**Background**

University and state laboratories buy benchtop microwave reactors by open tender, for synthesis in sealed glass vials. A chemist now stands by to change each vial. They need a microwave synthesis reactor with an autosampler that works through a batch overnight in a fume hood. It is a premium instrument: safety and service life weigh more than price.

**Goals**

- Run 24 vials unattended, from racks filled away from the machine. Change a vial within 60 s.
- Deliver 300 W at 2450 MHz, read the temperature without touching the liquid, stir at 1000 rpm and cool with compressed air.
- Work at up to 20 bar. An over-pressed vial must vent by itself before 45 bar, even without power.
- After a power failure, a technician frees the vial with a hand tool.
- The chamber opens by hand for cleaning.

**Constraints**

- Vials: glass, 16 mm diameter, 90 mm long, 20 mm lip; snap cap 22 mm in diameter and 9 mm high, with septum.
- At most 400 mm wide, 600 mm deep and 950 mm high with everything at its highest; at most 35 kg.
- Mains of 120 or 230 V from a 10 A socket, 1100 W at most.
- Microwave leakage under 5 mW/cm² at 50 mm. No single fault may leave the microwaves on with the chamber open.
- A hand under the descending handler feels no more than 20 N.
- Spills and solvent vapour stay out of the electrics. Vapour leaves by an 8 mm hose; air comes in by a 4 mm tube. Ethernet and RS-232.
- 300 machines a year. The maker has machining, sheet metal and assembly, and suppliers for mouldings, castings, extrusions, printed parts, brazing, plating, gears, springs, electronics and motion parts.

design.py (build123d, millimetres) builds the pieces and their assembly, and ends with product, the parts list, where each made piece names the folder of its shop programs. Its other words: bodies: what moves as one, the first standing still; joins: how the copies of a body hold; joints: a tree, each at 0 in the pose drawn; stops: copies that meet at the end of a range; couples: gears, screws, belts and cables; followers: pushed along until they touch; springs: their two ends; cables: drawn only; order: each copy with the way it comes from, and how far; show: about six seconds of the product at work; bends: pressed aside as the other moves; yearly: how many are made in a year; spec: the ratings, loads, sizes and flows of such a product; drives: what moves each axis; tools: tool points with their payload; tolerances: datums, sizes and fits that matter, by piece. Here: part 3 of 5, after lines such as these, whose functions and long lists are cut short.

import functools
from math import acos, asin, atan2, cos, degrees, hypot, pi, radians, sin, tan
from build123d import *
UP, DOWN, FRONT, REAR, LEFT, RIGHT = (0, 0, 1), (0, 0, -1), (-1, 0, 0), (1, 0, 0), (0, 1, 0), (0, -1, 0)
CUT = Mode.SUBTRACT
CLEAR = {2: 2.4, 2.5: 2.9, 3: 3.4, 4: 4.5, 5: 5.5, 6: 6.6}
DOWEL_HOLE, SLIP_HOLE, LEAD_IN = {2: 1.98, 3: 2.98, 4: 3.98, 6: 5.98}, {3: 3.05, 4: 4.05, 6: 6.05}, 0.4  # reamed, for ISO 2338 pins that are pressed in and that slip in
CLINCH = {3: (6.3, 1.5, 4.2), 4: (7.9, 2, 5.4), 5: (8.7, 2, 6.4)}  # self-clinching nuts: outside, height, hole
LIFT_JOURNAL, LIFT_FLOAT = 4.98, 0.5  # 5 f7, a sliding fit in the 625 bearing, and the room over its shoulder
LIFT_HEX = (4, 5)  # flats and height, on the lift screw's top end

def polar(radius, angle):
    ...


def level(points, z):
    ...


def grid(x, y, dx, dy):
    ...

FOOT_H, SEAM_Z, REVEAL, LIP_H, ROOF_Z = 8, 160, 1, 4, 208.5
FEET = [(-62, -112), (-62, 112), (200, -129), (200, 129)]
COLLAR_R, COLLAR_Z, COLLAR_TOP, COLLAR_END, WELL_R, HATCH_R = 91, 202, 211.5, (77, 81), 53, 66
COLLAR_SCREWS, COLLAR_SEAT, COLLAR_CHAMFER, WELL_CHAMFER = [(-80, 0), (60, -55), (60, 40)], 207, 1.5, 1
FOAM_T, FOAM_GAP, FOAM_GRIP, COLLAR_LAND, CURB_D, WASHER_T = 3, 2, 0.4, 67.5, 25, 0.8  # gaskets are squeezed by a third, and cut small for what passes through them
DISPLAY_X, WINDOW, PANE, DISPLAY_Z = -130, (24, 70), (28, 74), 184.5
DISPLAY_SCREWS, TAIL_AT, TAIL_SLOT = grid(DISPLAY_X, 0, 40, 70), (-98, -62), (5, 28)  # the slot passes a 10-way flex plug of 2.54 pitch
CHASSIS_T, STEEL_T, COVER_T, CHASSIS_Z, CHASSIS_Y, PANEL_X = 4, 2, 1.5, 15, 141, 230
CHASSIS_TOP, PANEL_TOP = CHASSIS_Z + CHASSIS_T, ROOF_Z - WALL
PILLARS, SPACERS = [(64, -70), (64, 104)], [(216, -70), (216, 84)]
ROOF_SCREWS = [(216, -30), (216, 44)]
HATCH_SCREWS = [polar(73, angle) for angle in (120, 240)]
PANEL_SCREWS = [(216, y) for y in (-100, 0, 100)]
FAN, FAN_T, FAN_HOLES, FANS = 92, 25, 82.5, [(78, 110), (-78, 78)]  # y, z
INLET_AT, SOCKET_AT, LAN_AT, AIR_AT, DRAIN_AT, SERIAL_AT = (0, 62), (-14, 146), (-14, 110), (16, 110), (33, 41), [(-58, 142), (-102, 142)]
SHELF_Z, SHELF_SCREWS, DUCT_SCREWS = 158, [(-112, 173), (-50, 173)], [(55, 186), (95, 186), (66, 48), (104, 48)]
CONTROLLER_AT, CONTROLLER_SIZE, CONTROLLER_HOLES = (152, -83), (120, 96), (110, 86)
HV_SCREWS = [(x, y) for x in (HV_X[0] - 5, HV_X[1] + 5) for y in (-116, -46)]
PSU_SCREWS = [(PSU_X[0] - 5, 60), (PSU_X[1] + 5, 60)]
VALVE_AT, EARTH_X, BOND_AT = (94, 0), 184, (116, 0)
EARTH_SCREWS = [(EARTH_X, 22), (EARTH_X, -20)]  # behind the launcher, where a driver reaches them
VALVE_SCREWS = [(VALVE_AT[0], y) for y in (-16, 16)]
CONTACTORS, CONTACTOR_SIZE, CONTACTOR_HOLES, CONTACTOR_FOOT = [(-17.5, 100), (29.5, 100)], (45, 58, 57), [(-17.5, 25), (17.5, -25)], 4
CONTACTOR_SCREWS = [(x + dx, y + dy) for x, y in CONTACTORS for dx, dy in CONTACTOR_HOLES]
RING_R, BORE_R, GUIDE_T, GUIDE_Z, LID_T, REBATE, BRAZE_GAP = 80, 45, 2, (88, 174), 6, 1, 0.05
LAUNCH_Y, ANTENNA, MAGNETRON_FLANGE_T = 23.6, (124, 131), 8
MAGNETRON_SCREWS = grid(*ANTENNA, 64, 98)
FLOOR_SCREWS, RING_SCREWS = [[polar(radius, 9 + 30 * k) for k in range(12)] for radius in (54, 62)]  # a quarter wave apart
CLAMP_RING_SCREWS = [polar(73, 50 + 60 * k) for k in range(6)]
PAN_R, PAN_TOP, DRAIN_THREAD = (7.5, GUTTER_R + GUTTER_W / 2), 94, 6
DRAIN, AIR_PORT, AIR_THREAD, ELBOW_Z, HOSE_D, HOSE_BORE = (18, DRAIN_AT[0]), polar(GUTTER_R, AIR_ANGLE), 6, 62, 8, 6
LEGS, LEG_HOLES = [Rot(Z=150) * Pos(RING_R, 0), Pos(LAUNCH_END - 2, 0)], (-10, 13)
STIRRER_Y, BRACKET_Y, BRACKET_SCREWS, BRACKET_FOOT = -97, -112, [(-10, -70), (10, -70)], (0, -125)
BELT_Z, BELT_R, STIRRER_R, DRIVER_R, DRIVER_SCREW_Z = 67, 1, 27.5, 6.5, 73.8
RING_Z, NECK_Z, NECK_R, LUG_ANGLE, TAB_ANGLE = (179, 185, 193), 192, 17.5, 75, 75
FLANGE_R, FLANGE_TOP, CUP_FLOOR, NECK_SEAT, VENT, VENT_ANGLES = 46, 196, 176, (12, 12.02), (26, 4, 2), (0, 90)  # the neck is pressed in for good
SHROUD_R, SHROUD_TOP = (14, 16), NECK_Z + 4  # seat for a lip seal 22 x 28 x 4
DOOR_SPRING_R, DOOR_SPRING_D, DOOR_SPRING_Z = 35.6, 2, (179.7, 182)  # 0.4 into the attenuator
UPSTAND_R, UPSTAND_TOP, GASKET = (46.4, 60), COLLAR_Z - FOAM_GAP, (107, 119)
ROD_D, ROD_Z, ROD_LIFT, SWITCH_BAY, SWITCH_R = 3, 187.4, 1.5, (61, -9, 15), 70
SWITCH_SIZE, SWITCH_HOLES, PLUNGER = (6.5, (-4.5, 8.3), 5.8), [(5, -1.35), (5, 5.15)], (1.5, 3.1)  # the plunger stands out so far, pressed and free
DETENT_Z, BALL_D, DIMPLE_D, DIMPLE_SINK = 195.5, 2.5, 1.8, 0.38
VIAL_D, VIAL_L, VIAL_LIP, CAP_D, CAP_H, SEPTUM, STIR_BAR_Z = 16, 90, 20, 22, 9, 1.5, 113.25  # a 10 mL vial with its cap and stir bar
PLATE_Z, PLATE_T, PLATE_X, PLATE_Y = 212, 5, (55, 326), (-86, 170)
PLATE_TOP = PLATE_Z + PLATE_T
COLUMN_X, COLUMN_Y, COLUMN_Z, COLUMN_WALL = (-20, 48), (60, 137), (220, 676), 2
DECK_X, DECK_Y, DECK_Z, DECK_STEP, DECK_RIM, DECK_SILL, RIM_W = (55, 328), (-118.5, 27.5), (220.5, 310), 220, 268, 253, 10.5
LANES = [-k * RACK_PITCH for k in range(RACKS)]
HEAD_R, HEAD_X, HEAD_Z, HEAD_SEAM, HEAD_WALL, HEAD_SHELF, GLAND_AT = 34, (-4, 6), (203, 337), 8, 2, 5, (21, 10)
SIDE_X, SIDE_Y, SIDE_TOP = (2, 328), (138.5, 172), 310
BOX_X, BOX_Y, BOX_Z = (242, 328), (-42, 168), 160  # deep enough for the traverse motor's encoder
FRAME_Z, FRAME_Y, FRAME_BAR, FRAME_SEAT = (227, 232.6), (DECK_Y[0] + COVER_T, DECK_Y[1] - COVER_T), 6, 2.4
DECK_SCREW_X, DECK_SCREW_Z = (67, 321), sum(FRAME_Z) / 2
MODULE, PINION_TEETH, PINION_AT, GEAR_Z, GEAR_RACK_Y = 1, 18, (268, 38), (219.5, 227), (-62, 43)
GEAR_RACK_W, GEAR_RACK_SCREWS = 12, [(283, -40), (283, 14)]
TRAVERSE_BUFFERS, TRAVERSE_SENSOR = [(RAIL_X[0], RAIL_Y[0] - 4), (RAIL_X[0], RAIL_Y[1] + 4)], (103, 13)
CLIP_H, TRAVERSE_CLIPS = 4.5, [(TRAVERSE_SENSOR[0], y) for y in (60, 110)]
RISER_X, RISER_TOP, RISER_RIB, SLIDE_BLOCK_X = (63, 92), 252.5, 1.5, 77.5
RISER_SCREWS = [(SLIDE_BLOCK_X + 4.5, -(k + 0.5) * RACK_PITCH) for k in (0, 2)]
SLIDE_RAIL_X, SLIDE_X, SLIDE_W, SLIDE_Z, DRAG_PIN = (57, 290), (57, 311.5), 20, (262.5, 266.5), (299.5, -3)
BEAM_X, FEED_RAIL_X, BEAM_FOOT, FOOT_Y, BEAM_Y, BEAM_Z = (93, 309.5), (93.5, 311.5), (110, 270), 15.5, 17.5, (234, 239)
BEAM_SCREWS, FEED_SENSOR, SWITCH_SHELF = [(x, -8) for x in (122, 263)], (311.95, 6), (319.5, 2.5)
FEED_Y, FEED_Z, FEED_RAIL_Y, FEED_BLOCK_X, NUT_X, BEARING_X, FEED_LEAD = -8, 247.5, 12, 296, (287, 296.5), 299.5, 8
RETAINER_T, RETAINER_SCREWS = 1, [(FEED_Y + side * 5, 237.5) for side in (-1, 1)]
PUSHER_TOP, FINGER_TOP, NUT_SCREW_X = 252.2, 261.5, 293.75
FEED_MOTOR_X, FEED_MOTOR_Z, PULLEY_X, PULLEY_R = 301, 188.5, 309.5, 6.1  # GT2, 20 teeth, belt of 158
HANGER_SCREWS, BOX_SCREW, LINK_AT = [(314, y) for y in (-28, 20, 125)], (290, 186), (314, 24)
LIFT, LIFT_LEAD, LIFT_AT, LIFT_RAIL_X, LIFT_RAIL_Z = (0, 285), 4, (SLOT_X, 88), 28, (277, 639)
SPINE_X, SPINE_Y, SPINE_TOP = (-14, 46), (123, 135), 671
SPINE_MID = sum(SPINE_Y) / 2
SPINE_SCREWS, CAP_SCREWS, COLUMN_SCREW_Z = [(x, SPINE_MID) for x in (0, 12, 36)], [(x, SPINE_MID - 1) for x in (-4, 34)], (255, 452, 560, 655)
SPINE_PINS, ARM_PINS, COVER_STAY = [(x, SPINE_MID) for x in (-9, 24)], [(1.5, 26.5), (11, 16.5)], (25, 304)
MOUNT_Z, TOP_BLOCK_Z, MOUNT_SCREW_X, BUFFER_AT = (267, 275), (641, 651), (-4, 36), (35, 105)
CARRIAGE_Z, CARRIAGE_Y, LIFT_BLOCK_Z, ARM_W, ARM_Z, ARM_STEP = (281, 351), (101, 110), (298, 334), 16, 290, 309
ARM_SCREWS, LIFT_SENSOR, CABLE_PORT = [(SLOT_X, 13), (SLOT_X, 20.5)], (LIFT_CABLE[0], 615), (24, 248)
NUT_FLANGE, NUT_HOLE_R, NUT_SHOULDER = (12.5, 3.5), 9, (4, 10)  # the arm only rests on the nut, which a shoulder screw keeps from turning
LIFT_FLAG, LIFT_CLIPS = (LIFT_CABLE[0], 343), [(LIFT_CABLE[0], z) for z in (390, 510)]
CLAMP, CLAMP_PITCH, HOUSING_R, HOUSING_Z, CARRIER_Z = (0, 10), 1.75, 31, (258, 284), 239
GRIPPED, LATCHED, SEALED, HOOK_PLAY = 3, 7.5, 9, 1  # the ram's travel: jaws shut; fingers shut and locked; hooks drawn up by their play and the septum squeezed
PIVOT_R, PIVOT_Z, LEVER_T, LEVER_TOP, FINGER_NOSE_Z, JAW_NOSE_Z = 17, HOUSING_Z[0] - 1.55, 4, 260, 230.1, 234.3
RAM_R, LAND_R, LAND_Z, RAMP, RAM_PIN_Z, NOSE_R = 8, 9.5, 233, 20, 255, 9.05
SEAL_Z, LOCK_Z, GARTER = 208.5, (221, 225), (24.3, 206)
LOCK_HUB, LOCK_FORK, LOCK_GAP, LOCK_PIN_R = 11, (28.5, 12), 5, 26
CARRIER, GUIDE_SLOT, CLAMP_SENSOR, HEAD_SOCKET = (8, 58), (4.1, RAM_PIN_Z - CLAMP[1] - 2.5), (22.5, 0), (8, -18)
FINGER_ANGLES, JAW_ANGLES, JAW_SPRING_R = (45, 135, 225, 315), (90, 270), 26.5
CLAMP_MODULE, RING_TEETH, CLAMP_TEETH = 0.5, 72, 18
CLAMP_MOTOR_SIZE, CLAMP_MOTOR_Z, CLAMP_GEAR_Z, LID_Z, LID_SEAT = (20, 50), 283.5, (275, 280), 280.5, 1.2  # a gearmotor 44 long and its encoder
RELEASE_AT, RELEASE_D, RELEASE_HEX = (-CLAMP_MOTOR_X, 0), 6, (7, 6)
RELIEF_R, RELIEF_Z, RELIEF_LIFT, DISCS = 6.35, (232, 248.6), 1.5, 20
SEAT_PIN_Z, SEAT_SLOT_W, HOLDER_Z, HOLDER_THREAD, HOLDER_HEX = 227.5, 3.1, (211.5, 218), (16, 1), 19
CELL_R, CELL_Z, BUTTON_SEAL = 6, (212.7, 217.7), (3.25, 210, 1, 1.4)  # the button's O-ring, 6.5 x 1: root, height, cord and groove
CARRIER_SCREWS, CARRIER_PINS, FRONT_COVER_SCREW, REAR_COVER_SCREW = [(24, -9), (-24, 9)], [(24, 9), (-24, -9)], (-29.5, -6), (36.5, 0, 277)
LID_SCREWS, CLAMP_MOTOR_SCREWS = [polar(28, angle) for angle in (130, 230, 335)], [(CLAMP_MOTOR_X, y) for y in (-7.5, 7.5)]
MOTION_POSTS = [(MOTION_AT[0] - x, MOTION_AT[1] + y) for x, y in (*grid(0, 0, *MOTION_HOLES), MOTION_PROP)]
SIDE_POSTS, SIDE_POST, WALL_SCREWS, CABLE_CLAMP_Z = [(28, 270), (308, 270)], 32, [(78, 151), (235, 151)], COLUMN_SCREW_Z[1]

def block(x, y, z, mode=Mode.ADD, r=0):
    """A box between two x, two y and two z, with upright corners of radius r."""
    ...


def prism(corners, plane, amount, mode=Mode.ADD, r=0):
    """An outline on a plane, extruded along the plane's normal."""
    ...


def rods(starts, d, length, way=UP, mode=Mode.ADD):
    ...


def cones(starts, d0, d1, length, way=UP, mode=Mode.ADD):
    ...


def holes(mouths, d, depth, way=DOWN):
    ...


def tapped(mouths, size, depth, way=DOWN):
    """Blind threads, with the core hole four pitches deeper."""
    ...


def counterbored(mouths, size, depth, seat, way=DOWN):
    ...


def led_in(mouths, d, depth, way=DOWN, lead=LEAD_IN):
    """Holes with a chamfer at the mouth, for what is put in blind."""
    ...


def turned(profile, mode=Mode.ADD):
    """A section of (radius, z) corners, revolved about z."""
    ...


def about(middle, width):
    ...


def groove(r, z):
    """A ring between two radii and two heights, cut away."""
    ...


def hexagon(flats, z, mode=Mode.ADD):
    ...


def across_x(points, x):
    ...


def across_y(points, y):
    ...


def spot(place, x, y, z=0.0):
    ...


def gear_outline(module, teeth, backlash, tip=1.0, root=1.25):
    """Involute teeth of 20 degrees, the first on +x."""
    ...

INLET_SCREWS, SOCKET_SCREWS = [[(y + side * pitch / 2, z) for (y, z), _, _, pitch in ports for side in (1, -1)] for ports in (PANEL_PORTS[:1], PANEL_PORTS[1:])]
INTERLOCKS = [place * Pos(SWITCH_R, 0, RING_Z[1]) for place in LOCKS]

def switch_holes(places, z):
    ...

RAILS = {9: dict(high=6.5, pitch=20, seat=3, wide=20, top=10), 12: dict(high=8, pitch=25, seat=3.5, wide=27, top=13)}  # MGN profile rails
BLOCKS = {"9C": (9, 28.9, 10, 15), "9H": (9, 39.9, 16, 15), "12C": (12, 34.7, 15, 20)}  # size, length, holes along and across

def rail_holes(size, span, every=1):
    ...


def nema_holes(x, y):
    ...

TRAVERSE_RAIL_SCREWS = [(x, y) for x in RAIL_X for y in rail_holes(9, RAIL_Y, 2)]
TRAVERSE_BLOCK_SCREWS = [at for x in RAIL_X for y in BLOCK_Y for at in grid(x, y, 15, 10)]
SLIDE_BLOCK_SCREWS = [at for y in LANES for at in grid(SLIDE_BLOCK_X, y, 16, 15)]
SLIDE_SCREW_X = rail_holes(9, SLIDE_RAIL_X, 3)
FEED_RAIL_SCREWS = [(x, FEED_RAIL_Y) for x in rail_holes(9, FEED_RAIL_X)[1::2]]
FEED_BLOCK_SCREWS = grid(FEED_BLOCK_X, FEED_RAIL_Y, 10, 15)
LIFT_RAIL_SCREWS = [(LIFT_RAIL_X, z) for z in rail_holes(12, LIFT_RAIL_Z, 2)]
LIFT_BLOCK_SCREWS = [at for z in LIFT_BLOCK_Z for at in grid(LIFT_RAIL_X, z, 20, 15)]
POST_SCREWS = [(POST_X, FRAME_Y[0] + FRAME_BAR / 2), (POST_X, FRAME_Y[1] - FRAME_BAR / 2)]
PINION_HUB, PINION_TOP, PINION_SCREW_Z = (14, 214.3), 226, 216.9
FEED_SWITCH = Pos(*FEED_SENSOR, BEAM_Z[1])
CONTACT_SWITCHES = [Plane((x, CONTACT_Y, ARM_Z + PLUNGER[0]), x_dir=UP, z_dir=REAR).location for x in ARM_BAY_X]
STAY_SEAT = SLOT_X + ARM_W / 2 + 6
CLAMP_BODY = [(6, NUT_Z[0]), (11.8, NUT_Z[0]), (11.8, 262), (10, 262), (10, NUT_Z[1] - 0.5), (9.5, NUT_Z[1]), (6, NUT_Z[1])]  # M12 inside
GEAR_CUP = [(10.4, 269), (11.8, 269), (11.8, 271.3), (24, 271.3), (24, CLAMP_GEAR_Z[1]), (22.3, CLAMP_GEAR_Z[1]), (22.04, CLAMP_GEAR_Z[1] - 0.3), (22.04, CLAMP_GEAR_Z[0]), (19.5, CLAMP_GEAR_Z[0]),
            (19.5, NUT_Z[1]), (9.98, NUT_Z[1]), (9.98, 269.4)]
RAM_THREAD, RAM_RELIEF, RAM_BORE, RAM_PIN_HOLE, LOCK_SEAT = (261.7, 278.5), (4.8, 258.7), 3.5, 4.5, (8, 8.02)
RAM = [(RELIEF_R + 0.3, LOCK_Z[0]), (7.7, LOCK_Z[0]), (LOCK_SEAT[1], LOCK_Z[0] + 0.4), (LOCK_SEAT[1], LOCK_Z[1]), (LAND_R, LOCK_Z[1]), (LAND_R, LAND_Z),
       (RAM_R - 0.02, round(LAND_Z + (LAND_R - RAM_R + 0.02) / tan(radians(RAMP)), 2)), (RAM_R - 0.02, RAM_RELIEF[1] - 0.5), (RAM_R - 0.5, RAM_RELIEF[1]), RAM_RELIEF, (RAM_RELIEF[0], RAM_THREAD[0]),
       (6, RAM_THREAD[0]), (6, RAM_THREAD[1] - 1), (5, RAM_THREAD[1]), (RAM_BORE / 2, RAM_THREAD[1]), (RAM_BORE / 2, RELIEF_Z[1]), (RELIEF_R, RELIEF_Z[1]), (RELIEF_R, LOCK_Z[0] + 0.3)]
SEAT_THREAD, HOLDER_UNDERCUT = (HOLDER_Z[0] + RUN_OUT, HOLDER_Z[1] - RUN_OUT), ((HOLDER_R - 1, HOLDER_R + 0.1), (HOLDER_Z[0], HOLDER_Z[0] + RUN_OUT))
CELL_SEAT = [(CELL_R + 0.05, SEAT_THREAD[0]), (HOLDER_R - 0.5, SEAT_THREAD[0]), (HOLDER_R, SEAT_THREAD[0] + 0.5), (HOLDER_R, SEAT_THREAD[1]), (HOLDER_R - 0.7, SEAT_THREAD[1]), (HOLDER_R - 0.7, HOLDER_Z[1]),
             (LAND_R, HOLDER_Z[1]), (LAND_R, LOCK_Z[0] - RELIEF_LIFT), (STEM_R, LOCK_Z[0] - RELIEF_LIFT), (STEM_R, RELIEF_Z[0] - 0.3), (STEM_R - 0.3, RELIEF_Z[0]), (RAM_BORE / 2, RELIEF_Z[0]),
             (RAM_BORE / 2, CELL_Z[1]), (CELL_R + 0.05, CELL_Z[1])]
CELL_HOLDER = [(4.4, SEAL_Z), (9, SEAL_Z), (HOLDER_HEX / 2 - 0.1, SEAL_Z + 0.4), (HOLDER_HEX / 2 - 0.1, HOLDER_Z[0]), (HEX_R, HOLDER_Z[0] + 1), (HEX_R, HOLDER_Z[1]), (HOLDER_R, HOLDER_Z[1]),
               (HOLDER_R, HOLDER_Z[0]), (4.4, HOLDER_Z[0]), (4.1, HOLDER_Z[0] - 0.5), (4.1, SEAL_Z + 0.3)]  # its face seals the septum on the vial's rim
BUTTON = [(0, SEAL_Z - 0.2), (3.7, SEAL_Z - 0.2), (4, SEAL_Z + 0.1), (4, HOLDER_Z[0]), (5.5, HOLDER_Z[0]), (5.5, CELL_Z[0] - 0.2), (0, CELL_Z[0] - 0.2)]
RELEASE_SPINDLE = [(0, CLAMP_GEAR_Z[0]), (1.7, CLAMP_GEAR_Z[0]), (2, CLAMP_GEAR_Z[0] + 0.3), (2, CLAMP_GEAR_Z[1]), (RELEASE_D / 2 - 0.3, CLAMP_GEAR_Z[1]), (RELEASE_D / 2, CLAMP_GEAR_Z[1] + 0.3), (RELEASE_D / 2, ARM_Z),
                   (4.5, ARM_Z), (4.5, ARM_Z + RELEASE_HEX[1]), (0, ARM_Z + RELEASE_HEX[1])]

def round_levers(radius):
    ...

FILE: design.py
def make_release_spindle():
    """Its pinion runs in the clamp's gear. If the motor or the mains fails, a 7 mm nut driver on it backs the ram off: the vial vents, and then the fingers open."""
    with BuildPart() as spindle:
        turned(RELEASE_SPINDLE)
        with BuildSketch(Plane.XY.offset(ARM_Z + 1)):
            Circle(5)
            RegularPolygon(RELEASE_HEX[0] / 2, 6, major_radius=False, mode=CUT)
        extrude(amount=RELEASE_HEX[1], mode=CUT)
        block((1.5, 3), (-3, 3), CLAMP_GEAR_Z, CUT)
    return spindle.part


def make_finger_carrier():
    """It guides the ram, keeps it from turning, and carries the pivots of the fingers and jaws."""
    top, high = HOUSING_Z[0], HOUSING_Z[0] - CARRIER_Z
    with BuildPart() as carrier:
        with BuildSketch(Plane.XY.offset(CARRIER_Z)):
            SlotCenterToCenter(*CARRIER)
            Circle(RAM_R + 0.01, mode=CUT)
            with round_levers(26.4):
                SlotOverall(30, LEVER_T + 0.3, mode=CUT)
        extrude(amount=high)
        with BuildSketch(Plane.XY.offset(top)):
            with round_levers(PIVOT_R):
                SlotOverall(11.4, 3.08, rotation=90)
        extrude(amount=PIVOT_Z - 1.53 - top, mode=CUT)
        block((-35, 35), (-GUIDE_SLOT[0] / 2, GUIDE_SLOT[0] / 2), (GUIDE_SLOT[1], top), CUT)
        counterbored(level(CARRIER_SCREWS, CARRIER_Z), 4, high, 6, UP)
        led_in(level(CARRIER_PINS, top), SLIP_HOLE[3], 5)
        tapped(level([FRONT_COVER_SCREW], CARRIER_Z), 3, 7, UP)
        holes(level([CLAMP_SENSOR], CARRIER_Z), 4, GUIDE_SLOT[1] - CARRIER_Z, UP)  # M4 x 0.5 for the home switch
    return carrier.part


def make_clamp_body():
    """Its underside is the ram's upper stop: the ram's shoulder meets it while the guide pins are still clear of the housing."""
    with BuildPart() as body:
        turned(CLAMP_BODY)
    return body.part


def make_gear_cup():
    with BuildPart() as cup:
        turned(GEAR_CUP)
    return cup.part


def make_ram():
    """It presses on the vial through the disc springs in its bore, so that too much pressure lifts the cap and vents, with or without power."""
    with BuildPart() as ram:
        turned(RAM)  # PFPE grease on its land and ramp, so that the levers' stainless noses do not gall
        for way in (FRONT, REAR):
            holes([(-way[0] * RAM_R, 0, RAM_PIN_Z)], DOWEL_HOLE[4], RAM_PIN_HOLE, way)
        holes([(LAND_R, 0, SEAT_PIN_Z)], DOWEL_HOLE[3], 2 * LAND_R, FRONT)
    return ram.part


SEAT_SLOT_Z = (SEAT_PIN_Z - RELIEF_LIFT - 2, SEAT_PIN_Z + 1.5)


def make_cell_seat():
    """It slides in the ram. The springs hold it down on the two pins in its slot, which also keep it from turning with the holder."""
    with BuildPart() as seat:
        turned(CELL_SEAT)
        with BuildSketch(Plane.YZ):
            with Locations((0, sum(SEAT_SLOT_Z) / 2)):
                SlotOverall(SEAT_SLOT_Z[1] - SEAT_SLOT_Z[0], SEAT_SLOT_W, rotation=90)
        extrude(amount=RELIEF_R, both=True, mode=CUT)
    return seat.part


def lock_pins(z):
    """Where each pin enters its fork, and the way it points."""
    return [(spot(Rot(Z=angle), LOCK_PIN_R, -LOCK_FORK[1] / 2, z), spot(Rot(Z=angle), 0, 1)) for angle in FINGER_ANGLES]


def make_lock_plate():
    """It goes down with the ram. The pins across its forks force the fingers shut, and keep them so while the vial is sealed; a tab works the home switch."""
    (reach, wide), t = LOCK_FORK, LOCK_Z[1] - LOCK_Z[0]
    with BuildPart() as plate:
        with BuildSketch():
            Circle(LOCK_HUB)
            RectangleRounded(2 * CLAMP_SENSOR[0] + 5, 8, 2)
            for angle in FINGER_ANGLES[:2]:
                RectangleRounded(2 * reach, wide, 0.8, rotation=angle)
            with Locations(*[Rot(Z=angle) * Pos(LOCK_HUB, 0) for angle in FINGER_ANGLES]):
                RectangleRounded(reach, LOCK_GAP, 0.8, align=(Align.MIN, Align.CENTER), mode=CUT)
            Circle(LOCK_SEAT[0], mode=CUT)
        extrude(amount=t)
        for at, way in lock_pins(t / 2):
            holes([at], DOWEL_HOLE[2], wide, way)
    return plate.part


def make_cell_holder():
    """A 19 mm socket unscrews it from below, with the button; then the load cell comes out."""
    with BuildPart() as holder:
        turned(CELL_HOLDER)
        groove(*HOLDER_UNDERCUT)
        hexagon(HOLDER_HEX, (SEAL_Z, HOLDER_Z[1]), Mode.INTERSECT)
    return holder.part


def make_button():
    with BuildPart() as button:
        turned(BUTTON)
        groove((BUTTON_SEAL[0], 4), about(BUTTON_SEAL[1], BUTTON_SEAL[3]))
    return button.part


CLAMP_PINION_L, CLAMP_BACKLASH, D_BORE = CLAMP_GEAR_Z[1] - CLAMP_GEAR_Z[0], 0.05, (2.02, 1.52)


def make_clamp_pinion():
    with BuildPart() as pinion:
        extrude(gear_outline(CLAMP_MODULE, CLAMP_TEETH, CLAMP_BACKLASH), amount=CLAMP_PINION_L, dir=UP)
        with BuildSketch():  # for a 4 mm shaft with a flat
            Circle(D_BORE[0])
            with Locations((D_BORE[1], 0)):
                Rectangle(2, 4, align=(Align.MIN, Align.CENTER), mode=CUT)
        extrude(amount=CLAMP_PINION_L, mode=CUT)
    return pinion.part


def lever(back, nose_z):
    """A finger or jaw as it stands when closed, about its pivot. back: its corners from the top round to just under the nose, some with a radius of their own."""
    corners = [(13.5, nose_z + 3), (13.5, LEVER_TOP), (21.5, LEVER_TOP), *back]
    with BuildSketch(Plane.XY.offset(-LEVER_T / 2)) as outline:
        Polygon(*[(r - PIVOT_R, z - PIVOT_Z) for r, z, *_ in [*corners, (NOSE_R, nose_z - 1), (NOSE_R, nose_z + 1)][::-1]], align=None)
        for r, z, *radius in corners:
            fillet(outline.vertices().sort_by_distance((r - PIVOT_R, z - PIVOT_Z))[0], radius[0] if radius else 1.1)
        with Locations((NOSE_R - PIVOT_R, nose_z - PIVOT_Z)):
            Circle(1)
        Circle(DOWEL_HOLE[3] / 2, mode=CUT)
    extrude(outline.sketch, amount=LEVER_T, dir=UP)


SPRING_SEAT, HOOK_Z = (GARTER[0] - PIVOT_R, GARTER[1] - PIVOT_Z), 187 - HOOK_PLAY


def make_finger():
    knee = sum(LOCK_Z) / 2 - LATCHED
    with BuildPart() as finger:
        lever([(21.5, knee + 5.5), (24.5, knee), (24.5, HOOK_Z), (21, HOOK_Z - 5.5), (16.8, HOOK_Z - 5.5), (14.5, HOOK_Z - 2), (14.5, HOOK_Z, 0.3), (18.3, HOOK_Z, 0.6),
               (18.3, NECK_Z + 2), (14, NECK_Z + 8), (14, FINGER_NOSE_Z - 4)], FINGER_NOSE_Z)
        holes([(*SPRING_SEAT, LEVER_T / 2)], 2.2, LEVER_T)
    return finger.part


def make_jaw():
    with BuildPart() as jaw:
        lever([(21.5, 257), (29, 257), (29, 252.5), (20, 250), (20, SHROUD_TOP + 3), (18, SHROUD_TOP + 0.5), (12.2, SHROUD_TOP + 0.5, 0.3), (12.2, 201.5), (16, 205), (16, JAW_NOSE_Z - 4)], JAW_NOSE_Z)
    return jaw.part


def opening(nose_z):
    """Degrees by which a lever stands open while its nose rides on the ram's land, or on the ramp over it."""
    dr, dz = PIVOT_R - NOSE_R, PIVOT_Z - nose_z
    off = lambda slope: (PIVOT_R - LAND_R) * cos(slope) + (PIVOT_Z - LAND_Z) * sin(slope) - 1.01
    return min(degrees(atan2(dr, dz) + slope - asin(off(slope) / hypot(dr, dz))) for slope in (0, radians(RAMP)))


def lever_place(angle, nose_z):
    return Rot(Z=angle) * Pos(PIVOT_R, 0, PIVOT_Z) * Rot(X=90) * Rot(Z=opening(nose_z))


# ---------------------------------------------------------------- bought parts, to their catalogue sizes

@functools.cache
def make_screw(standard, size, length):
    with BuildPart() as screw:
        tip = 0.12 * size
        if standard == "TAPPING":
            rim, side, crest, high = {2.2: (2.1, 1.06, 1.4, 1.83), 2.9: (2.75, 1.39, 1.8, 2.41)}[size]
            turned([(0, -length), (0.1 * size, -length), (size / 2, 0.8 * size - length), (size / 2, 0), (rim, 0), (rim, side), (crest, high), (0, high)])
        else:
            head = {"ISO4762": [(size / 2, 0), ({2: 1.9, 2.5: 2.25, 3: 2.75, 4: 3.5, 5: 4.25}[size], 0), ({2: 1.9, 2.5: 2.25, 3: 2.75, 4: 3.5, 5: 4.25}[size], size), (0, size)],
                    "ISO7380": [(size / 2, 0), (0.95 * size, 0), (0.95 * size, 0.08 * size), (0.865 * size, 0.22 * size), (0.39 * size, 0.55 * size), (0, 0.55 * size)],
                    "ISO10642": [(size / 2, -0.62 * size), (1.12 * size, 0), (0, 0)], "ISO4026": [(size / 2, 0), (0, 0)]}[standard]
            turned([(0, -length), (size / 2 - tip, -length), (size / 2, tip - length), *head])
            with BuildSketch(Plane.XY.offset(head[-1][1])):
                RegularPolygon({"ISO4762": 0.4, "ISO4026": 0.25}.get(standard, 0.32) * size, 6, major_radius=False)
            extrude(amount=-0.4 * size, mode=CUT)
    return screw.part


@functools.cache
def make_ring(bore, outside, length):
    """Magnets, standoffs and washers."""
    with BuildPart() as ring:
        rods([(0, 0, 0)], outside, length)
        if bore:
            holes([(0, 0, 0)], bore, length, UP)
    return ring.part

@functools.cache
def make_dowel(d, length):
    with BuildPart() as dowel:
        rods([(0, 0, 0)], d, length)
        chamfer(dowel.edges().filter_by(GeomType.CIRCLE), d / 10)
    return dowel.part


def make_o_ring(bore_r, cord):
    with BuildPart() as ring:
        Torus(bore_r + cord / 2, cord / 2)
    return ring.part


def make_lip_seal():
    """Its lip points down, toward the pressure."""
    rim, lip = SHROUD_R[0], CAP_D / 2 - 0.2
    with BuildPart() as seal:
        turned([(rim - 1, 0), (rim, 0), (rim, 4), (lip + 1.1, 4), (lip, 1.9), (lip + 0.6, 1.5), (lip + 1.5, 3), (rim - 1, 3)])
    return seal.part


def make_disc_springs():
    """The whole stack, as fitted; it stands on an outer edge."""
    inner, outer, step, t = 3.1, 6.25, (RELIEF_Z[1] - RELIEF_Z[0]) / DISCS, 0.7
    gaps = lambda edge, root, first: [corner for k in range(first, DISCS, 2) for corner in ((edge, (k - 1) * step + t), (root, k * step), (edge, (k + 1) * step - t))]
    with BuildPart() as stack:
        turned([(inner, step - t), (outer - 0.5, 0), (outer, 0), *gaps(outer, inner + 0.5, 1), (outer, DISCS * step), (outer - 0.5, DISCS * step), (inner, (DISCS - 1) * step + t), *gaps(inner, outer - 0.5, 2)[::-1]])
    return stack.part


def make_shoulder_screw():
    """z = 0 is the shoulder's end, and its thread points to -z."""
    d, length = NUT_SHOULDER
    with BuildPart() as screw:
        turned([(0, -6), (1.1, -6), (1.5, -5.6), (1.5, 0), (d / 2, 0), (d / 2, length), (3.5, length), (3.5, length + 3), (0, length + 3)])
        hexagon(2.5, (length + 1, length + 3), CUT)
    return screw.part


def make_contactor():
    (wide, long, high), (x, y) = CONTACTOR_SIZE, CONTACTOR_HOLES[0]
    with BuildPart() as contactor:
        block(about(0, wide), about(0, long), (0, high), r=1)
        for side in (1, -1):
            block(about(side * x, 12), about(side * y, 12), (CONTACTOR_FOOT, high), CUT)
        holes(level(CONTACTOR_HOLES, CONTACTOR_FOOT), CLEAR[4], CONTACTOR_FOOT)
    return contactor.part


def make_pad():
    with BuildPart() as pad:
        cones([(0, 0, 0)], 10, 8.4, 3, DOWN)
    return pad.part


BEARINGS = {"625": (5, 8.5, 16, 5), "685": (5, 6.9, 11, 5), "6802": (15, 17.9, 24, 5), "6804": (20, 23.8, 32, 7)}


def bearing_ring(seat, race, width):
    corner = seat / 2 + (0.25 if race > seat else -0.25)
    with BuildPart() as ring:
        turned([(race / 2, 0), (corner, 0), (seat / 2, 0.25), (seat / 2, width - 0.25), (corner, width), (race / 2, width)])
    return ring.part


def make_inner_ring(number):
    bore, split, _, width = BEARINGS[number]
    return bearing_ring(bore, split, width)


def make_outer_ring(number):
    _, split, outside, width = BEARINGS[number]
    return bearing_ring(outside, split + 0.1, width)


def rail_section(size, play=0.0):
    w, h = size / 2 + play, RAILS[size]["high"] + play
    half = [(w, -play), (w, h - 3), (w - 0.8, h - 2.3), (w - 0.8, h - 1.7), (w, h - 1), (w, h)]
    return [*half, *[(-y, z) for y, z in half[::-1]]]


def make_rail(size, span):
    """Along x over span, standing on z = 0."""
    rail_size = RAILS[size]
    with BuildPart() as rail:
        prism(rail_section(size), Plane.YZ.offset(span[0]), span[1] - span[0])
        mouths = [(x, 0, rail_size["high"]) for x in rail_holes(size, span)]
        holes(mouths, 3.5, rail_size["high"])
        holes(mouths, 6, rail_size["high"] - rail_size["seat"])
    return rail.part


def make_rail_block(kind):
    size, length, along, across = BLOCKS[kind]
    wide, top = RAILS[size]["wide"], RAILS[size]["top"]
    with BuildPart() as carriage:
        block((5 - length / 2, length / 2 - 5), (-wide / 2, wide / 2), (top / 5, top))
        block((-length / 2, length / 2), (0.3 - wide / 2, wide / 2 - 0.3), (top / 5, top - 0.3))
        prism(rail_section(size, 0.03), Plane.YZ.offset(-length / 2), length, CUT)
        holes(level(grid(0, 0, along, across), top), 3, 3.4)
    return carriage.part


def make_stepper():
    """NEMA 17, 38 long, with an encoder 11 high on its back; its face is z = 0."""
    with BuildPart() as motor:
        block((-21, 21), (-21, 21), (-38, 0))
        chamfer(motor.edges().filter_by(Axis.Z), 3)
        rods([(0, 0, 0)], 22, 2)
        rods([(0, 0, -49)], 30, 11)
        holes([(0, 0, 2)], 8.2, 8)
        holes([(0, 0, -6)], 26.4, 28)
        holes(level(nema_holes(0, 0), 0), 3, 4.5)
    return motor.part


def make_stepper_rotor(shaft):
    with BuildPart() as rotor:
        rods([(0, 0, -33.9)], 26, 27.8)
        rods([(0, 0, -7)], 8.1, 8.9)
        rods([(0, 0, 0)], 5, shaft)
        block((2, 3), (-3, 3), (2.2, shaft), CUT)
    return rotor.part


def make_lift_screw():
    """The lift motor's rotor with its Tr8 x 4 screw. The motor's bearings locate it; its greased journal floats in the top bearing, which is slipped on by hand."""
    with BuildPart() as screw:
        rods([(0, 0, -33.9)], 26, 27.8)
        rods([(0, 0, -7)], 8, 7 + LIFT_BEARING.position.Z - LIFT_FLOAT - MOUNT_Z[0])
        rods([(0, 0, 0)], LIFT_JOURNAL, TOP_BLOCK_Z[1] + 1 - MOUNT_Z[0])
        chamfer(screw.faces().sort_by(Axis.Z)[-1].edges(), LEAD_IN)
        hexagon(LIFT_HEX[0], (TOP_BLOCK_Z[1] - MOUNT_Z[0], TOP_BLOCK_Z[1] + 1 + LIFT_HEX[1] - MOUNT_Z[0]))  # with the column's cap off, a nut driver on it raises the head without power
    return screw.part


def make_lift_nut():
    rim, t = NUT_FLANGE
    with BuildPart() as nut:
        turned([(4.03, -t), (rim, -t), (rim, 0), (5.1, 0), (5.1, 22), (4.03, 22)])
        block((-8, 8), (-rim, rim), (-t, 22), Mode.INTERSECT)
        holes([(0, side * NUT_HOLE_R, 0) for side in (-1, 1)], NUT_SHOULDER[0] + 0.2, t)
    return nut.part


def make_feed_screw():
    with BuildPart() as screw:
        rods([(BEAM_X[0] + 1, 0, 0)], 8, BEARING_X - 0.5 - BEAM_X[0] - 1, REAR)
        rods([(BEARING_X - 0.5, 0, 0)], 6.8, 0.5, REAR)
        rods([(BEARING_X, 0, 0)], 5, 25.5, REAR)
    return screw.part


def make_toothed_pulley():
    with BuildPart() as pulley:
        turned([(2.5, 0), (3.4, 0), (3.4, 1.5), (8, 1.5), (8, 8), (PULLEY_R, 8), (PULLEY_R, 15), (8, 15), (8, 16), (2.5, 16)])
        holes([(8, 0, 4.4)], 3, 8, FRONT)
    return pulley.part


def make_toothed_belt():
    with BuildPart() as belt:
        with BuildSketch():
            SlotCenterToCenter(FEED_Z - FEED_MOTOR_Z, 2 * PULLEY_R + 2.4)
            SlotCenterToCenter(FEED_Z - FEED_MOTOR_Z, 2 * PULLEY_R, mode=CUT)
        extrude(amount=6)
    return belt.part


def make_round_belt():
    with BuildPart() as belt:
        for grow, mode in ((BELT_R, Mode.ADD), (-BELT_R, CUT)):
            lean = degrees(asin((STIRRER_R - DRIVER_R) / -STIRRER_Y))
            big, small = [[(x, y + at) for x, y in (polar(r + grow, a) for a in (-lean, top, 180 + lean))] for r, at, top in ((STIRRER_R, 0, 90), (DRIVER_R, STIRRER_Y, 270))]
            loop = Wire([Edge.make_three_point_arc(*big), Edge.make_line(big[2], small[2]), Edge.make_three_point_arc(*small[::-1]), Edge.make_line(small[0], big[0])])
            extrude(Face(loop), amount=BELT_R, both=True, mode=mode)
        chamfer(belt.edges().filter_by(lambda e: abs(abs(e.center().Z) - BELT_R) < 0.01), 0.55)
    return belt.part


def make_can_motor(d, length, boss, shaft, pitch, screw):
    """A round DC motor; its face is z = 0."""
    with BuildPart() as motor:
        rods([(0, 0, -length)], d, length)
        rods([(0, 0, 0)], boss, 2)
        holes([(0, 0, 2)], shaft + 0.06, 14)
        holes([(0, y, 0) for y in (-pitch / 2, pitch / 2)], screw, 4.5)
    return motor.part


def make_motor_shaft(d, length, flat=0):
    with BuildPart() as shaft:
        rods([(0, 0, -11.9)], d, length + 11.9)
        if flat:
            block((d / 2 - 0.5, d), (-d, d), (length - flat, length), CUT)
    return shaft.part


def make_internal_gear():
    with BuildPart() as gear:
        rods([(0, 0, 0)], 44, 5)
        extrude(gear_outline(CLAMP_MODULE, RING_TEETH, -0.05, tip=1.25, root=0.85), amount=5, dir=UP, mode=CUT)
    return gear.part


def make_load_cell():
    with BuildPart() as cell:
        turned([(0, CELL_Z[0]), (1.5, CELL_Z[0]), (1.5, CELL_Z[0] + 0.6), (CELL_R, CELL_Z[0] + 0.6), (CELL_R, CELL_Z[1]), (0, CELL_Z[1])])
    return cell.part


def make_collar_spring():
    radius, _, z = spot(lever_place(0, FINGER_NOSE_Z), SPRING_SEAT[0] - 0.1, SPRING_SEAT[1])
    with BuildPart() as spring:
        with Locations((0, 0, z)):
            Torus(radius, 1)
    return spring.part


def make_jaw_pad():
    with BuildPart() as pad:
        block((CAP_D / 2 - 0.6 - PIVOT_R, 12.2 - PIVOT_R), (SHROUD_TOP + 0.8 - PIVOT_Z, 200.4 - PIVOT_Z), (-LEVER_T / 2, LEVER_T / 2))
    return pad.part


def make_vial():
    """It hangs by its lip."""
    top = CAP_H - SEPTUM
    with BuildPart() as vial:
        rods([(0, 0, 0)], VIAL_LIP, top)
        for d, mode in ((VIAL_D, Mode.ADD), (VIAL_D - 3, CUT)):
            rods([(0, 0, top - VIAL_L + VIAL_D / 2)], d, VIAL_L - VIAL_D / 2, mode=mode)
            with Locations((0, 0, top - VIAL_L + VIAL_D / 2)):
                Sphere(d / 2, mode=mode)
    return vial.part


def make_stir_bar():
    with BuildPart() as bar:
        rods([(-4, 0, 0)], 3, 8, REAR)
        fillet(bar.edges().filter_by(GeomType.CIRCLE), 1.4)
    return bar.part


def make_vial_cap():
    with BuildPart() as cap:
        grip, rim = VIAL_LIP / 2 - 0.2, CAP_D / 2
        turned([(grip, 0), (rim, 0), (rim, CAP_H - 0.6), (rim - 0.6, CAP_H), (0, CAP_H), (0, CAP_H - SEPTUM), (grip, CAP_H - SEPTUM)])
    return cap.part


def make_gland(thread, flats, bore, high):
    with BuildPart() as gland:
        rods([(0, 0, -8)], thread, 8)
        with BuildSketch():
            RegularPolygon(flats / 2, 6, major_radius=False)
        extrude(amount=0.7 * high)
        cones([(0, 0, 0.7 * high)], flats - 1, flats - 5, 0.3 * high)
        rods([(0, 0, -8)], flats + 2, high + 8, mode=Mode.INTERSECT)
        holes([(0, 0, high)], bore, high + 8)
    return gland.part


def make_stop_button():
    """It is put in from outside; z = 0 is the panel's face."""
    with BuildPart() as button:
        turned([(0, -24), (8, -24), (8, 0), (10, 0), (10, 8), (14, 11), (14, 17), (12, 20), (0, 20)])
    return button.part


def make_lock_nut(thread, flats):
    with BuildPart() as nut:
        with BuildSketch():
            RegularPolygon(flats / 2, 6, major_radius=False)
            Circle(thread / 2, mode=CUT)
        extrude(amount=4)
    return nut.part


def make_panel_fitting(thread, flange, out, inside):
    """A round socket or union, put in from outside; z = 0 is the panel's face."""
    with BuildPart() as fitting:
        turned([(2, -inside), (thread / 2, -inside), (thread / 2, 0), (flange / 2, 0), (flange / 2, 3), (thread / 2 - 1, 3), (thread / 2 - 1, out), (2, out)])
    return fitting.part


def make_port(wide, high, pitch, deep, flange, hole):
    """A flanged panel connector; z = 0 is the panel's face, x lies along its screws."""
    with BuildPart() as port:
        block((-pitch / 2 - 3.2, pitch / 2 + 3.2), (-high / 2 - 1, high / 2 + 1), flange, r=2)
        block((0.2 - wide / 2, wide / 2 - 0.2), (0.2 - high / 2, high / 2 - 0.2), (-deep, 4))
        block((2 - wide / 2, wide / 2 - 2), (2 - high / 2, min(high / 2 - 2, 4)), (-5, 4), CUT)
        holes([(x, 0, flange[1]) for x in (-pitch / 2, pitch / 2)], hole, flange[1] - flange[0])
    return port.part


def make_fan():
    with BuildPart() as fan:
        block((-FAN / 2, FAN / 2), (-FAN / 2, FAN / 2), (-FAN_T, 0), r=5)
        holes([(0, 0, 0)], FAN - 3, FAN_T)
        rods([(0, 0, -FAN_T)], 34, FAN_T - 2)
        with Locations(*[Rot(Z=360 / 7 * k) * Pos(29, 0, -11) * Rot(X=35) for k in range(7)]):
            Box(27, 24, 1.2)
        with Locations(*[Rot(Z=angle) * Pos(0, 0, 1.2 - FAN_T) for angle in (0, 90)]):
            Box(FAN - 2, 4, 2.4)
        holes(level(grid(0, 0, FAN_HOLES, FAN_HOLES), 0), 4.4, FAN_T)
    return fan.part


def make_fan_guard():
    with BuildPart() as guard:
        with BuildSketch():
            RectangleRounded(FAN, FAN, 5)
            for r in range(44, 10, -7):
                Circle(r, mode=CUT)
                Circle(r - 5)
            for angle in (0, 90):
                Rectangle(FAN - 2, 3, rotation=angle)
            with Locations(*grid(0, 0, FAN_HOLES, FAN_HOLES)):
                Circle(CLEAR[4] / 2, mode=CUT)
        extrude(amount=2)
    return guard.part


def make_magnetron():
    """Its mounting face is z = 0, and its antenna points to -z."""
    with BuildPart() as magnetron:
        block((-40, 40), (-55, 55), (0, 2), r=4)
        block((-40, 40), (-40, 40), (2, 60))
        for k in range(6):
            block((-40, 40), (-38, 38), (6 + 9 * k, 12 + 9 * k), CUT)
        rods([(0, 0, 0)], 44, 60)
        block((-35, 35), (-35, 35), (60, 96), r=4)
        turned([(0, -34), (6, -34), (8, -30), (8, -4), (14.8, -4), (14.8, 0), (0, 0)])
        holes([(x - ANTENNA[0], z - ANTENNA[1], 2) for x, z in MAGNETRON_SCREWS], CLEAR[5], 2)
    return magnetron.part


def make_supply(x, y, high, screws, fins):
    with BuildPart() as supply:
        block(x, y, (0, high))
        block((x[0] - 10, x[1] + 10), (min(s[1] for s in screws) - 8, max(s[1] for s in screws) + 8), (0, 2))
        for k in range(fins):
            block(x, (y[0] + 4 + 8 * k, y[0] + 9 + 8 * k), (high - 30, high), CUT)
        holes(level(screws, 2), CLEAR[4], 2)
    return supply.part


def make_air_valve():
    with BuildPart() as valve:
        block((-8, 8), (-20, 20), (0, 3), r=2)
        block((-14, 14), (-10, 10), (0, 22))
        block((-10, 10), (-10, 10), (22, 50), r=3)
        rods([(-22, 0, 12)], 9, 44, REAR)
        holes([(0, y, 3) for _, y in VALVE_SCREWS], CLEAR[3], 3)
    return valve.part


def make_air_fitting():
    with BuildPart() as fitting:
        turned([(1.2, 4), (3, 4), (3, 0), (4.5, 0), (4.5, -15), (2, -15), (2, -4), (1.2, -4)])
    return fitting.part


def make_drain_elbow():
    """z = 0 is its seat under the cavity's floor; its socket points to +x."""
    z = ELBOW_Z - 77
    with BuildPart() as elbow:
        turned([(0, DRAIN_THREAD), (5, DRAIN_THREAD), (5, 0), (6.5, 0), (6.5, z - 6.5), (0, z - 6.5)])
        rods([(0, 0, z)], 12.6, 21, REAR)
        holes([(0, 0, DRAIN_THREAD)], HOSE_BORE + 0.4, DRAIN_THREAD - z + HOSE_BORE / 2 + 0.5)
        holes([(0, 0, z)], HOSE_BORE, 21, REAR)
        holes([(7, 0, z)], HOSE_D, 14, REAR)
    return elbow.part


def make_drain_union():
    """It is put in from outside, with a socket for the hose at each end; z = 0 is the panel's face."""
    socket, bore = HOSE_D / 2, HOSE_BORE / 2
    with BuildPart() as union:
        turned([(socket, -18), (8, -18), (8, 0), (10, 0), (10, 4), (7, 4), (7, 16), (socket, 16), (socket, 2), (bore, 2), (bore, -4), (socket, -4)])
    return union.part


def make_drain_hose():
    """It falls from the elbow to the union, with a level run at each end."""
    start = (DRAIN[0] + 7, DRAIN[1], ELBOW_Z)
    with BuildPart() as hose:
        with BuildLine() as run:
            FilletPolyline(start, (60, DRAIN[1], ELBOW_Z), (160, *DRAIN_AT), (PANEL_X - 4, *DRAIN_AT), radius=80)
        with BuildSketch(Plane(start, z_dir=REAR)) as section:
            Circle(HOSE_D / 2)
            Circle(HOSE_BORE / 2, mode=CUT)
        sweep(section.sketch, run.line)
    return hose.part


def make_infrared_sensor():
    with BuildPart() as sensor:
        turned([(0, 36), (8.9, 36), (8.9, 62), (5, 62), (5, 69), (3, 69), (3, 67), (0, 67)])
    return sensor.part


def make_microswitch():
    """Sealed, ultra-subminiature; its plunger points to -x from the origin's face."""
    deep, along, thick = SWITCH_SIZE
    with BuildPart() as switch:
        block((0, deep), along, (0, thick))
        holes([(0, 0, ROD_Z - RING_Z[1])], 2.46, 3.5, REAR)
        holes(level(SWITCH_HOLES, thick), 2.2, thick)
    return switch.part


def make_switch_plunger():
    with BuildPart() as plunger:
        rods([(-PLUNGER[0], 0, ROD_Z - RING_Z[1])], 2.4, 4.2, REAR)
    return plunger.part


def make_detent():
    """The body of a spring plunger, M4 x 9; z = 0 is its nose."""
    with BuildPart() as detent:
        rods([(0, 0, 0)], 4, 9)
        holes([(0, 0, 0)], BALL_D + 0.06, 3, UP)
        with BuildSketch(Plane.XY.offset(9)):
            RegularPolygon(1, 6, major_radius=False)
        extrude(amount=-2, mode=CUT)
    return detent.part


def make_detent_ball():
    with BuildPart() as ball:
        with Locations((0, 0, FLANGE_R - DIMPLE_SINK + BALL_D / 2 - UPSTAND_R[0])):
            Sphere(BALL_D / 2)
    return ball.part


def make_door_spring():
    with BuildPart() as spring:
        Torus(DOOR_SPRING_R, DOOR_SPRING_D / 2)
    return spring.part


def make_head_socket():
    """With the loop's plug in it."""
    with BuildPart() as socket:
        block((-10, 10), (-4, 4), (0, 10), r=1)
        block((-9, 9), (-3.5, 3.5), (10, 15), r=1)
    return socket.part


def make_home_switch():
    """It senses through its top, 11.8 from its screw."""
    with BuildPart() as switch:
        block((-10, 17.8), (-6, 6), (0, 7.1))
        counterbored([(0, 0, 7.1)], 3, 7.1, 3.1)
    return switch.part


def make_cable_clip():
    with BuildPart() as clip:
        block((-6, 6), (-6, 6), (0, 1), r=1)
        block((-3, 3), (-2.6, 2.6), (1, CLIP_H + 2.6))
        holes([(-3, 0, CLIP_H)], 3.1, 6, REAR)
        block((-3, 3), (-1, 1), (CLIP_H, CLIP_H + 2.6), CUT)
    return clip.part


def make_snap_bush():
    with BuildPart() as bush:
        turned([(2, -1), (4, -1), (4, 0), (3, 0), (3, 8), (2, 8)])
    return bush.part


def make_display():
    with BuildPart() as display:
        block((-23.5, 23.5), (-38.5, 38.5), (-1.6, 0))
        block((-15, 15), (-35, 35), (0, 6))
        holes([(x - DISPLAY_X, y, 0) for x, y in DISPLAY_SCREWS], 2.5, 1.6)
    return display.part


def make_foot():
    with BuildPart() as foot:
        turned([(4.5, 0), (10, 0), (12, FOOT_H), (2.25, FOOT_H), (2.25, 4), (4.5, 4)])
    return foot.part


def make_buffer():
    with BuildPart() as buffer:
        rods([(0, 0, 0)], 8, 9)
        rods([(0, 0, -5)], 3, 5)
    return buffer.part


def make_spring_anchor():
    with BuildPart() as anchor:
        turned([(0, -4), (1.5, -4), (1.5, 0), (2, 0), (2, 8.2), (3, 8.2), (3, 9.5), (0, 9.5)])
    return anchor.part


def make_grommet(size, wall):
    """For a hole or slot of that length and width."""
    with BuildPart() as grommet:
        for z, high, grow, mode in ((-1.4, 1.4, 4, Mode.ADD), (0, wall, 0, Mode.ADD), (wall, 1.4, 4, Mode.ADD), (-1.4, wall + 2.8, -3, CUT)):
            with BuildSketch(Plane.XY.offset(z)):
                SlotOverall(size[0] + grow, size[1] + grow) if size[0] > size[1] else Circle((size[0] + grow) / 2)
            extrude(amount=high, mode=mode)
    return grommet.part


def make_stop_nut():
    """ISO 10511, M4."""
    with BuildPart() as nut:
        with BuildSketch():
            RegularPolygon(3.5, 6, major_radius=False)
        extrude(amount=3.2)
        cones([(0, 0, 3.2)], 6.6, 5.6, 1.8)
        holes([(0, 0, 5)], 4, 5)
    return nut.part


def make_clinch_nut(size):
    outside, high, shank = CLINCH[size]
    with BuildPart() as nut:
        turned([(size / 2, -0.9), (shank / 2, -0.9), (shank / 2, 0), (outside / 2, 0), (outside / 2, high), (size / 2, high)])
    return nut.part


def make_feed_nut():
    with BuildPart() as nut:
        turned([(4.03, -1.5), (7.5, -1.5), (7.5, 0), (6, 0), (6, NUT_X[1] - NUT_X[0]), (4.03, NUT_X[1] - NUT_X[0])])
        block((-8, 8), (-6.5, 6.5), (-2, 12), Mode.INTERSECT)  # flats for a 13 mm spanner
    return nut.part


def make_cable_clamp():
    with BuildPart() as clamp:
        rods([(8.1, -13, -5)], 16.2, 10)
        block((0, 1.2), (-13, 5), (-5, 5))
        holes([(8.1, -13, 5)], 13.6, 10)
        holes([(0, 0, 0)], CLEAR[3], 1.2, REAR)
    return clamp.part


# ---------------------------------------------------------------- fasteners and places

CAP, DOME, FLUSH, GRUB = "ISO4762", "ISO7380", "ISO10642", "ISO4026"
CONTROLLER_POSTS, STANDOFF, BOARD_T = grid(*CONTROLLER_AT, *CONTROLLER_HOLES), 8, 1.6
FOOT_Z, LEG_TOP = CHASSIS_TOP + STEEL_T, GUIDE_Z[0] - LID_T
MAGNETRON_Y, SOCKET_FLANGE = LAUNCH_Y + MAGNETRON_FLANGE_T, (-STEEL_T - 4, -STEEL_T)
FAN_SCREWS = [at for y, z in FANS for at in grid(y, z, FAN_HOLES, FAN_HOLES)]

# Name: standard, size, length, the way that the heads face, and where they bear
SCREWS = {
    "Foot screw": (DOME, 4, 16, DOWN, level(FEET, 4)),
    "Pillar screw": (DOME, 5, 16, DOWN, level(PILLARS, CHASSIS_Z)),
    "Valve screw": (DOME, 3, 6, UP, level(VALVE_SCREWS, CHASSIS_TOP + 3)),
    "Supply screw": (DOME, 4, 6, UP, level(HV_SCREWS + PSU_SCREWS, FOOT_Z)),
    "Contactor screw": (DOME, 4, 8, UP, level(CONTACTOR_SCREWS, CHASSIS_TOP + CONTACTOR_FOOT)),
    "Earth screw": (DOME, 4, 6, UP, level(EARTH_SCREWS, CHASSIS_TOP + 1)),
    "Bonding screw": (DOME, 4, 6, DOWN, level([BOND_AT], LEG_TOP - 1)),
    "Panel screw": (DOME, 4, 8, DOWN, level(PANEL_SCREWS, CHASSIS_Z)),
    "Fan screw": (DOME, 4, 35, REAR, across_x(FAN_SCREWS, PANEL_X + 2)),
    "Port screw": (DOME, 3, 6, REAR, across_x(INLET_SCREWS, PANEL_X + 2) + across_x(SOCKET_SCREWS, PANEL_X)),
    "Shelf screw": (DOME, 4, 6, REAR, across_x(SHELF_SCREWS + DUCT_SCREWS, PANEL_X)),
    "Controller screw": (DOME, 3, 6, UP, level(CONTROLLER_POSTS, SHELF_Z - STEEL_T + STANDOFF + BOARD_T)),
    "Floor screw": (DOME, 4, 10, DOWN, level(FLOOR_SCREWS, 77)),
    "Leg screw": (DOME, 4, 6, DOWN, [*[spot(leg, LEG_HOLES[0], 0, LEG_TOP - STEEL_T) for leg in LEGS], *level(BRACKET_SCREWS, LEG_TOP - STEEL_T)]),
    "Leg foot screw": (DOME, 4, 6, UP, [*[spot(leg, LEG_HOLES[1], 0, FOOT_Z) for leg in LEGS], (*BRACKET_FOOT, FOOT_Z)]),
    "Stirrer motor screw, thread lock": (CAP, 2.5, 6, DOWN, [(x, STIRRER_Y, LEG_TOP - STEEL_T) for x in (-9, 9)]),
    "Driver pulley set screw, thread lock": (GRUB, 3, 4, REAR, [(5.5, STIRRER_Y, DRIVER_SCREW_Z)]),
    "Magnetron screw": (DOME, 5, 8, LEFT, across_y(MAGNETRON_SCREWS, MAGNETRON_Y + 2)),
    "Lower ring screw": (FLUSH, 4, 10, UP, level(RING_SCREWS, RING_Z[1])),
    "Upper ring screw": (CAP, 3, 10, UP, level(CLAMP_RING_SCREWS, RING_Z[2] - 3.5)),
    "Interlock screw": (CAP, 2, 10, UP, switch_holes(INTERLOCKS, SWITCH_SIZE[2])),
    "Display screw": ("TAPPING", 2.2, 6.5, DOWN, level(DISPLAY_SCREWS, DISPLAY_Z - BOARD_T)),
    "Roof screw": (DOME, 4, 10, UP, level(ROOF_SCREWS, ROOF_Z + WASHER_T)),
    "Hatch screw": (DOME, 4, 16, UP, level(HATCH_SCREWS, COLLAR_Z)),
    "Collar screw": ("TAPPING", 2.9, 13, UP, level(COLLAR_SCREWS, COLLAR_SEAT)),
    "Handler screw": (DOME, 5, 16, UP, level(PILLARS + SPACERS, PLATE_TOP)),
    "Traverse rail screw": (CAP, 3, 6, UP, level(TRAVERSE_RAIL_SCREWS, PLATE_TOP + RAILS[9]["seat"])),
    "Traverse motor screw, thread lock": (DOME, 3, 8, UP, level(nema_holes(*PINION_AT), PLATE_TOP)),
    "Pinion set screw, thread lock": (GRUB, 3, 5, REAR, [(PINION_AT[0] + 7, PINION_AT[1], PINION_SCREW_Z)]),
    "Traverse switch screw": (CAP, 3, 8, UP, level([TRAVERSE_SENSOR], PLATE_TOP + 4)),
    "Deck frame screw": (DOME, 3, 6, UP, level(TRAVERSE_BLOCK_SCREWS, FRAME_Z[1] - FRAME_SEAT)),
    "Gear rack screw": (DOME, 3, 10, UP, level(GEAR_RACK_SCREWS, FRAME_Z[1] - FRAME_SEAT)),
    "Riser screw": (CAP, 4, 20, UP, level(RISER_SCREWS, RISER_TOP - 5)),
    "Slide block screw": (CAP, 3, 8, DOWN, level(SLIDE_BLOCK_SCREWS, RISER_TOP - 5)),
    "Slide rail screw": (CAP, 3, 6, DOWN, [(x, y, SLIDE_Z[0] - RAILS[9]["seat"]) for y in LANES for x in SLIDE_SCREW_X]),
    "Spring bar screw": (CAP, 3, 40, UP, level(POST_SCREWS, SLIDE_Z[1])),
    "Deck right screw": (DOME, 3, 6, RIGHT, [(x, DECK_Y[0], DECK_SCREW_Z) for x in DECK_SCREW_X]),
    "Deck left screw": (DOME, 3, 6, LEFT, [(x, DECK_Y[1], DECK_SCREW_Z) for x in DECK_SCREW_X]),
    "Beam screw": (CAP, 4, 16, UP, level(BEAM_SCREWS, BEAM_Z[1] - 10)),
    "Feed rail screw": (CAP, 3, 8, UP, level(FEED_RAIL_SCREWS, BEAM_Z[1] + RAILS[9]["seat"])),
    "Feed switch screw": (CAP, 2, 10, UP, switch_holes([FEED_SWITCH], SWITCH_SIZE[2])),
    "Retainer screw": (DOME, 3, 6, REAR, across_x(RETAINER_SCREWS, BEAM_X[1] + RETAINER_T)),
    "Pusher screw": (DOME, 3, 6, UP, level(FEED_BLOCK_SCREWS, PUSHER_TOP)),
    "Feed nut set screw, thread lock": (GRUB, 3, 6, UP, [(NUT_SCREW_X, FEED_Y, FEED_Z + 12)]),
    "Feed pulley set screw, thread lock": (GRUB, 3, 5, UP, [(PULLEY_X + 4.4, FEED_Y, FEED_Z + 7.5)]),
    "Motor pulley set screw, thread lock": (GRUB, 3, 5, DOWN, [(PULLEY_X + 4.4, FEED_Y, FEED_MOTOR_Z - 7)]),
    "Feed motor screw, thread lock": (DOME, 3, 6, REAR, across_x(nema_holes(FEED_Y, FEED_MOTOR_Z), FEED_MOTOR_X + STEEL_T)),
    "Hanger screw, thread lock": (DOME, 4, 6, DOWN, level(HANGER_SCREWS, PLATE_Z - STEEL_T)),
    "Box right screw": (DOME, 3, 6, RIGHT, across_y([BOX_SCREW], BOX_Y[0])),
    "Box left screw": (DOME, 3, 6, LEFT, across_y([BOX_SCREW], BOX_Y[1])),
    "Spine screw": (DOME, 5, 16, DOWN, level(SPINE_SCREWS, PLATE_Z)),
    "Lift rail screw": (CAP, 3, 10, RIGHT, across_y(LIFT_RAIL_SCREWS, SPINE_Y[0] - RAILS[12]["seat"])),
    "Lift switch screw": (CAP, 3, 8, RIGHT, across_y([LIFT_SENSOR], SPINE_Y[0] - 4)),
    "Mount screw": (CAP, 4, 16, LEFT, [(x, SPINE_Y[1] - 5, sum(MOUNT_Z) / 2) for x in MOUNT_SCREW_X]),
    "Top block screw": (CAP, 4, 16, LEFT, [(x, SPINE_Y[1] - 5, sum(TOP_BLOCK_Z) / 2) for x in MOUNT_SCREW_X]),
    "Lift motor screw, thread lock": (CAP, 3, 12, UP, level(nema_holes(*LIFT_AT), MOUNT_Z[1])),
    "Contact switch screw": (CAP, 2, 8, REAR, switch_holes(CONTACT_SWITCHES[:1], SWITCH_SIZE[2])),
    "Front contact screw": (CAP, 2, 8, FRONT, switch_holes(CONTACT_SWITCHES[1:], 0)),
    "Carriage screw": (CAP, 3, 12, RIGHT, across_y(LIFT_BLOCK_SCREWS, CARRIAGE_Y[0])),
    "Flag screw, thread lock": (CAP, 4, 8, LEFT, across_y([LIFT_FLAG], CARRIAGE_Y[1])),

    "Column screw": (DOME, 3, 8, REAR, [(COLUMN_X[1] + 1.2 * (z == CABLE_CLAMP_Z), SPINE_MID, z) for z in COLUMN_SCREW_Z]),
    "Column cap screw": (FLUSH, 4, 12, UP, level(CAP_SCREWS, COLUMN_Z[1])),
    "Board wall screw": (DOME, 3, 6, UP, level(WALL_SCREWS, PLATE_TOP + COVER_T)),
    "Motion board screw": (DOME, 3, 6, LEFT, across_y(MOTION_POSTS, SIDE_Y[0] + STANDOFF + BOARD_T)),
    "Side cover screw": (DOME, 3, 6, LEFT, across_y(SIDE_POSTS, SIDE_Y[1])),
    "Arm screw": (CAP, 3, 25, UP, level(ARM_SCREWS, ARM_STEP)),
    "Motor plate screw": (CAP, 3, 10, UP, level(LID_SCREWS, ARM_Z)),
    "Clamp motor screw, thread lock": (DOME, 2.5, 5, DOWN, level(CLAMP_MOTOR_SCREWS, LID_Z + LID_SEAT)),
    "Carrier screw": (CAP, 4, 20, DOWN, level(CARRIER_SCREWS, CARRIER_Z + 6)),
    "Front cover screw": (DOME, 3, 10, DOWN, level([FRONT_COVER_SCREW], CARRIER_Z - HEAD_SHELF)),
    "Rear cover screw": (DOME, 3, 10, REAR, [REAR_COVER_SCREW]),
    "Cover stay screw": (DOME, 3, 12, REAR, across_x([COVER_STAY], STAY_SEAT)),
}


def facing(at, way, x_dir=None):
    return Plane(at, x_dir=x_dir, z_dir=way).location


def screws(name):
    standard, size, length, way, seats = SCREWS[name]
    return [facing(at, way) * make_screw(standard, size, length) for at in seats]


def on_panel(at, x=PANEL_X):
    return facing((x, *at), REAR, LEFT)


FINGERS = [lever_place(angle, FINGER_NOSE_Z) for angle in FINGER_ANGLES]
JAWS = [lever_place(angle, JAW_NOSE_Z) for angle in JAW_ANGLES]
TRAVERSE_MOTOR, LIFT_MOTOR = Pos(*PINION_AT, PLATE_Z), Pos(*LIFT_AT, MOUNT_Z[0])
FEED_MOTOR = facing((FEED_MOTOR_X, FEED_Y, FEED_MOTOR_Z), REAR, DOWN)
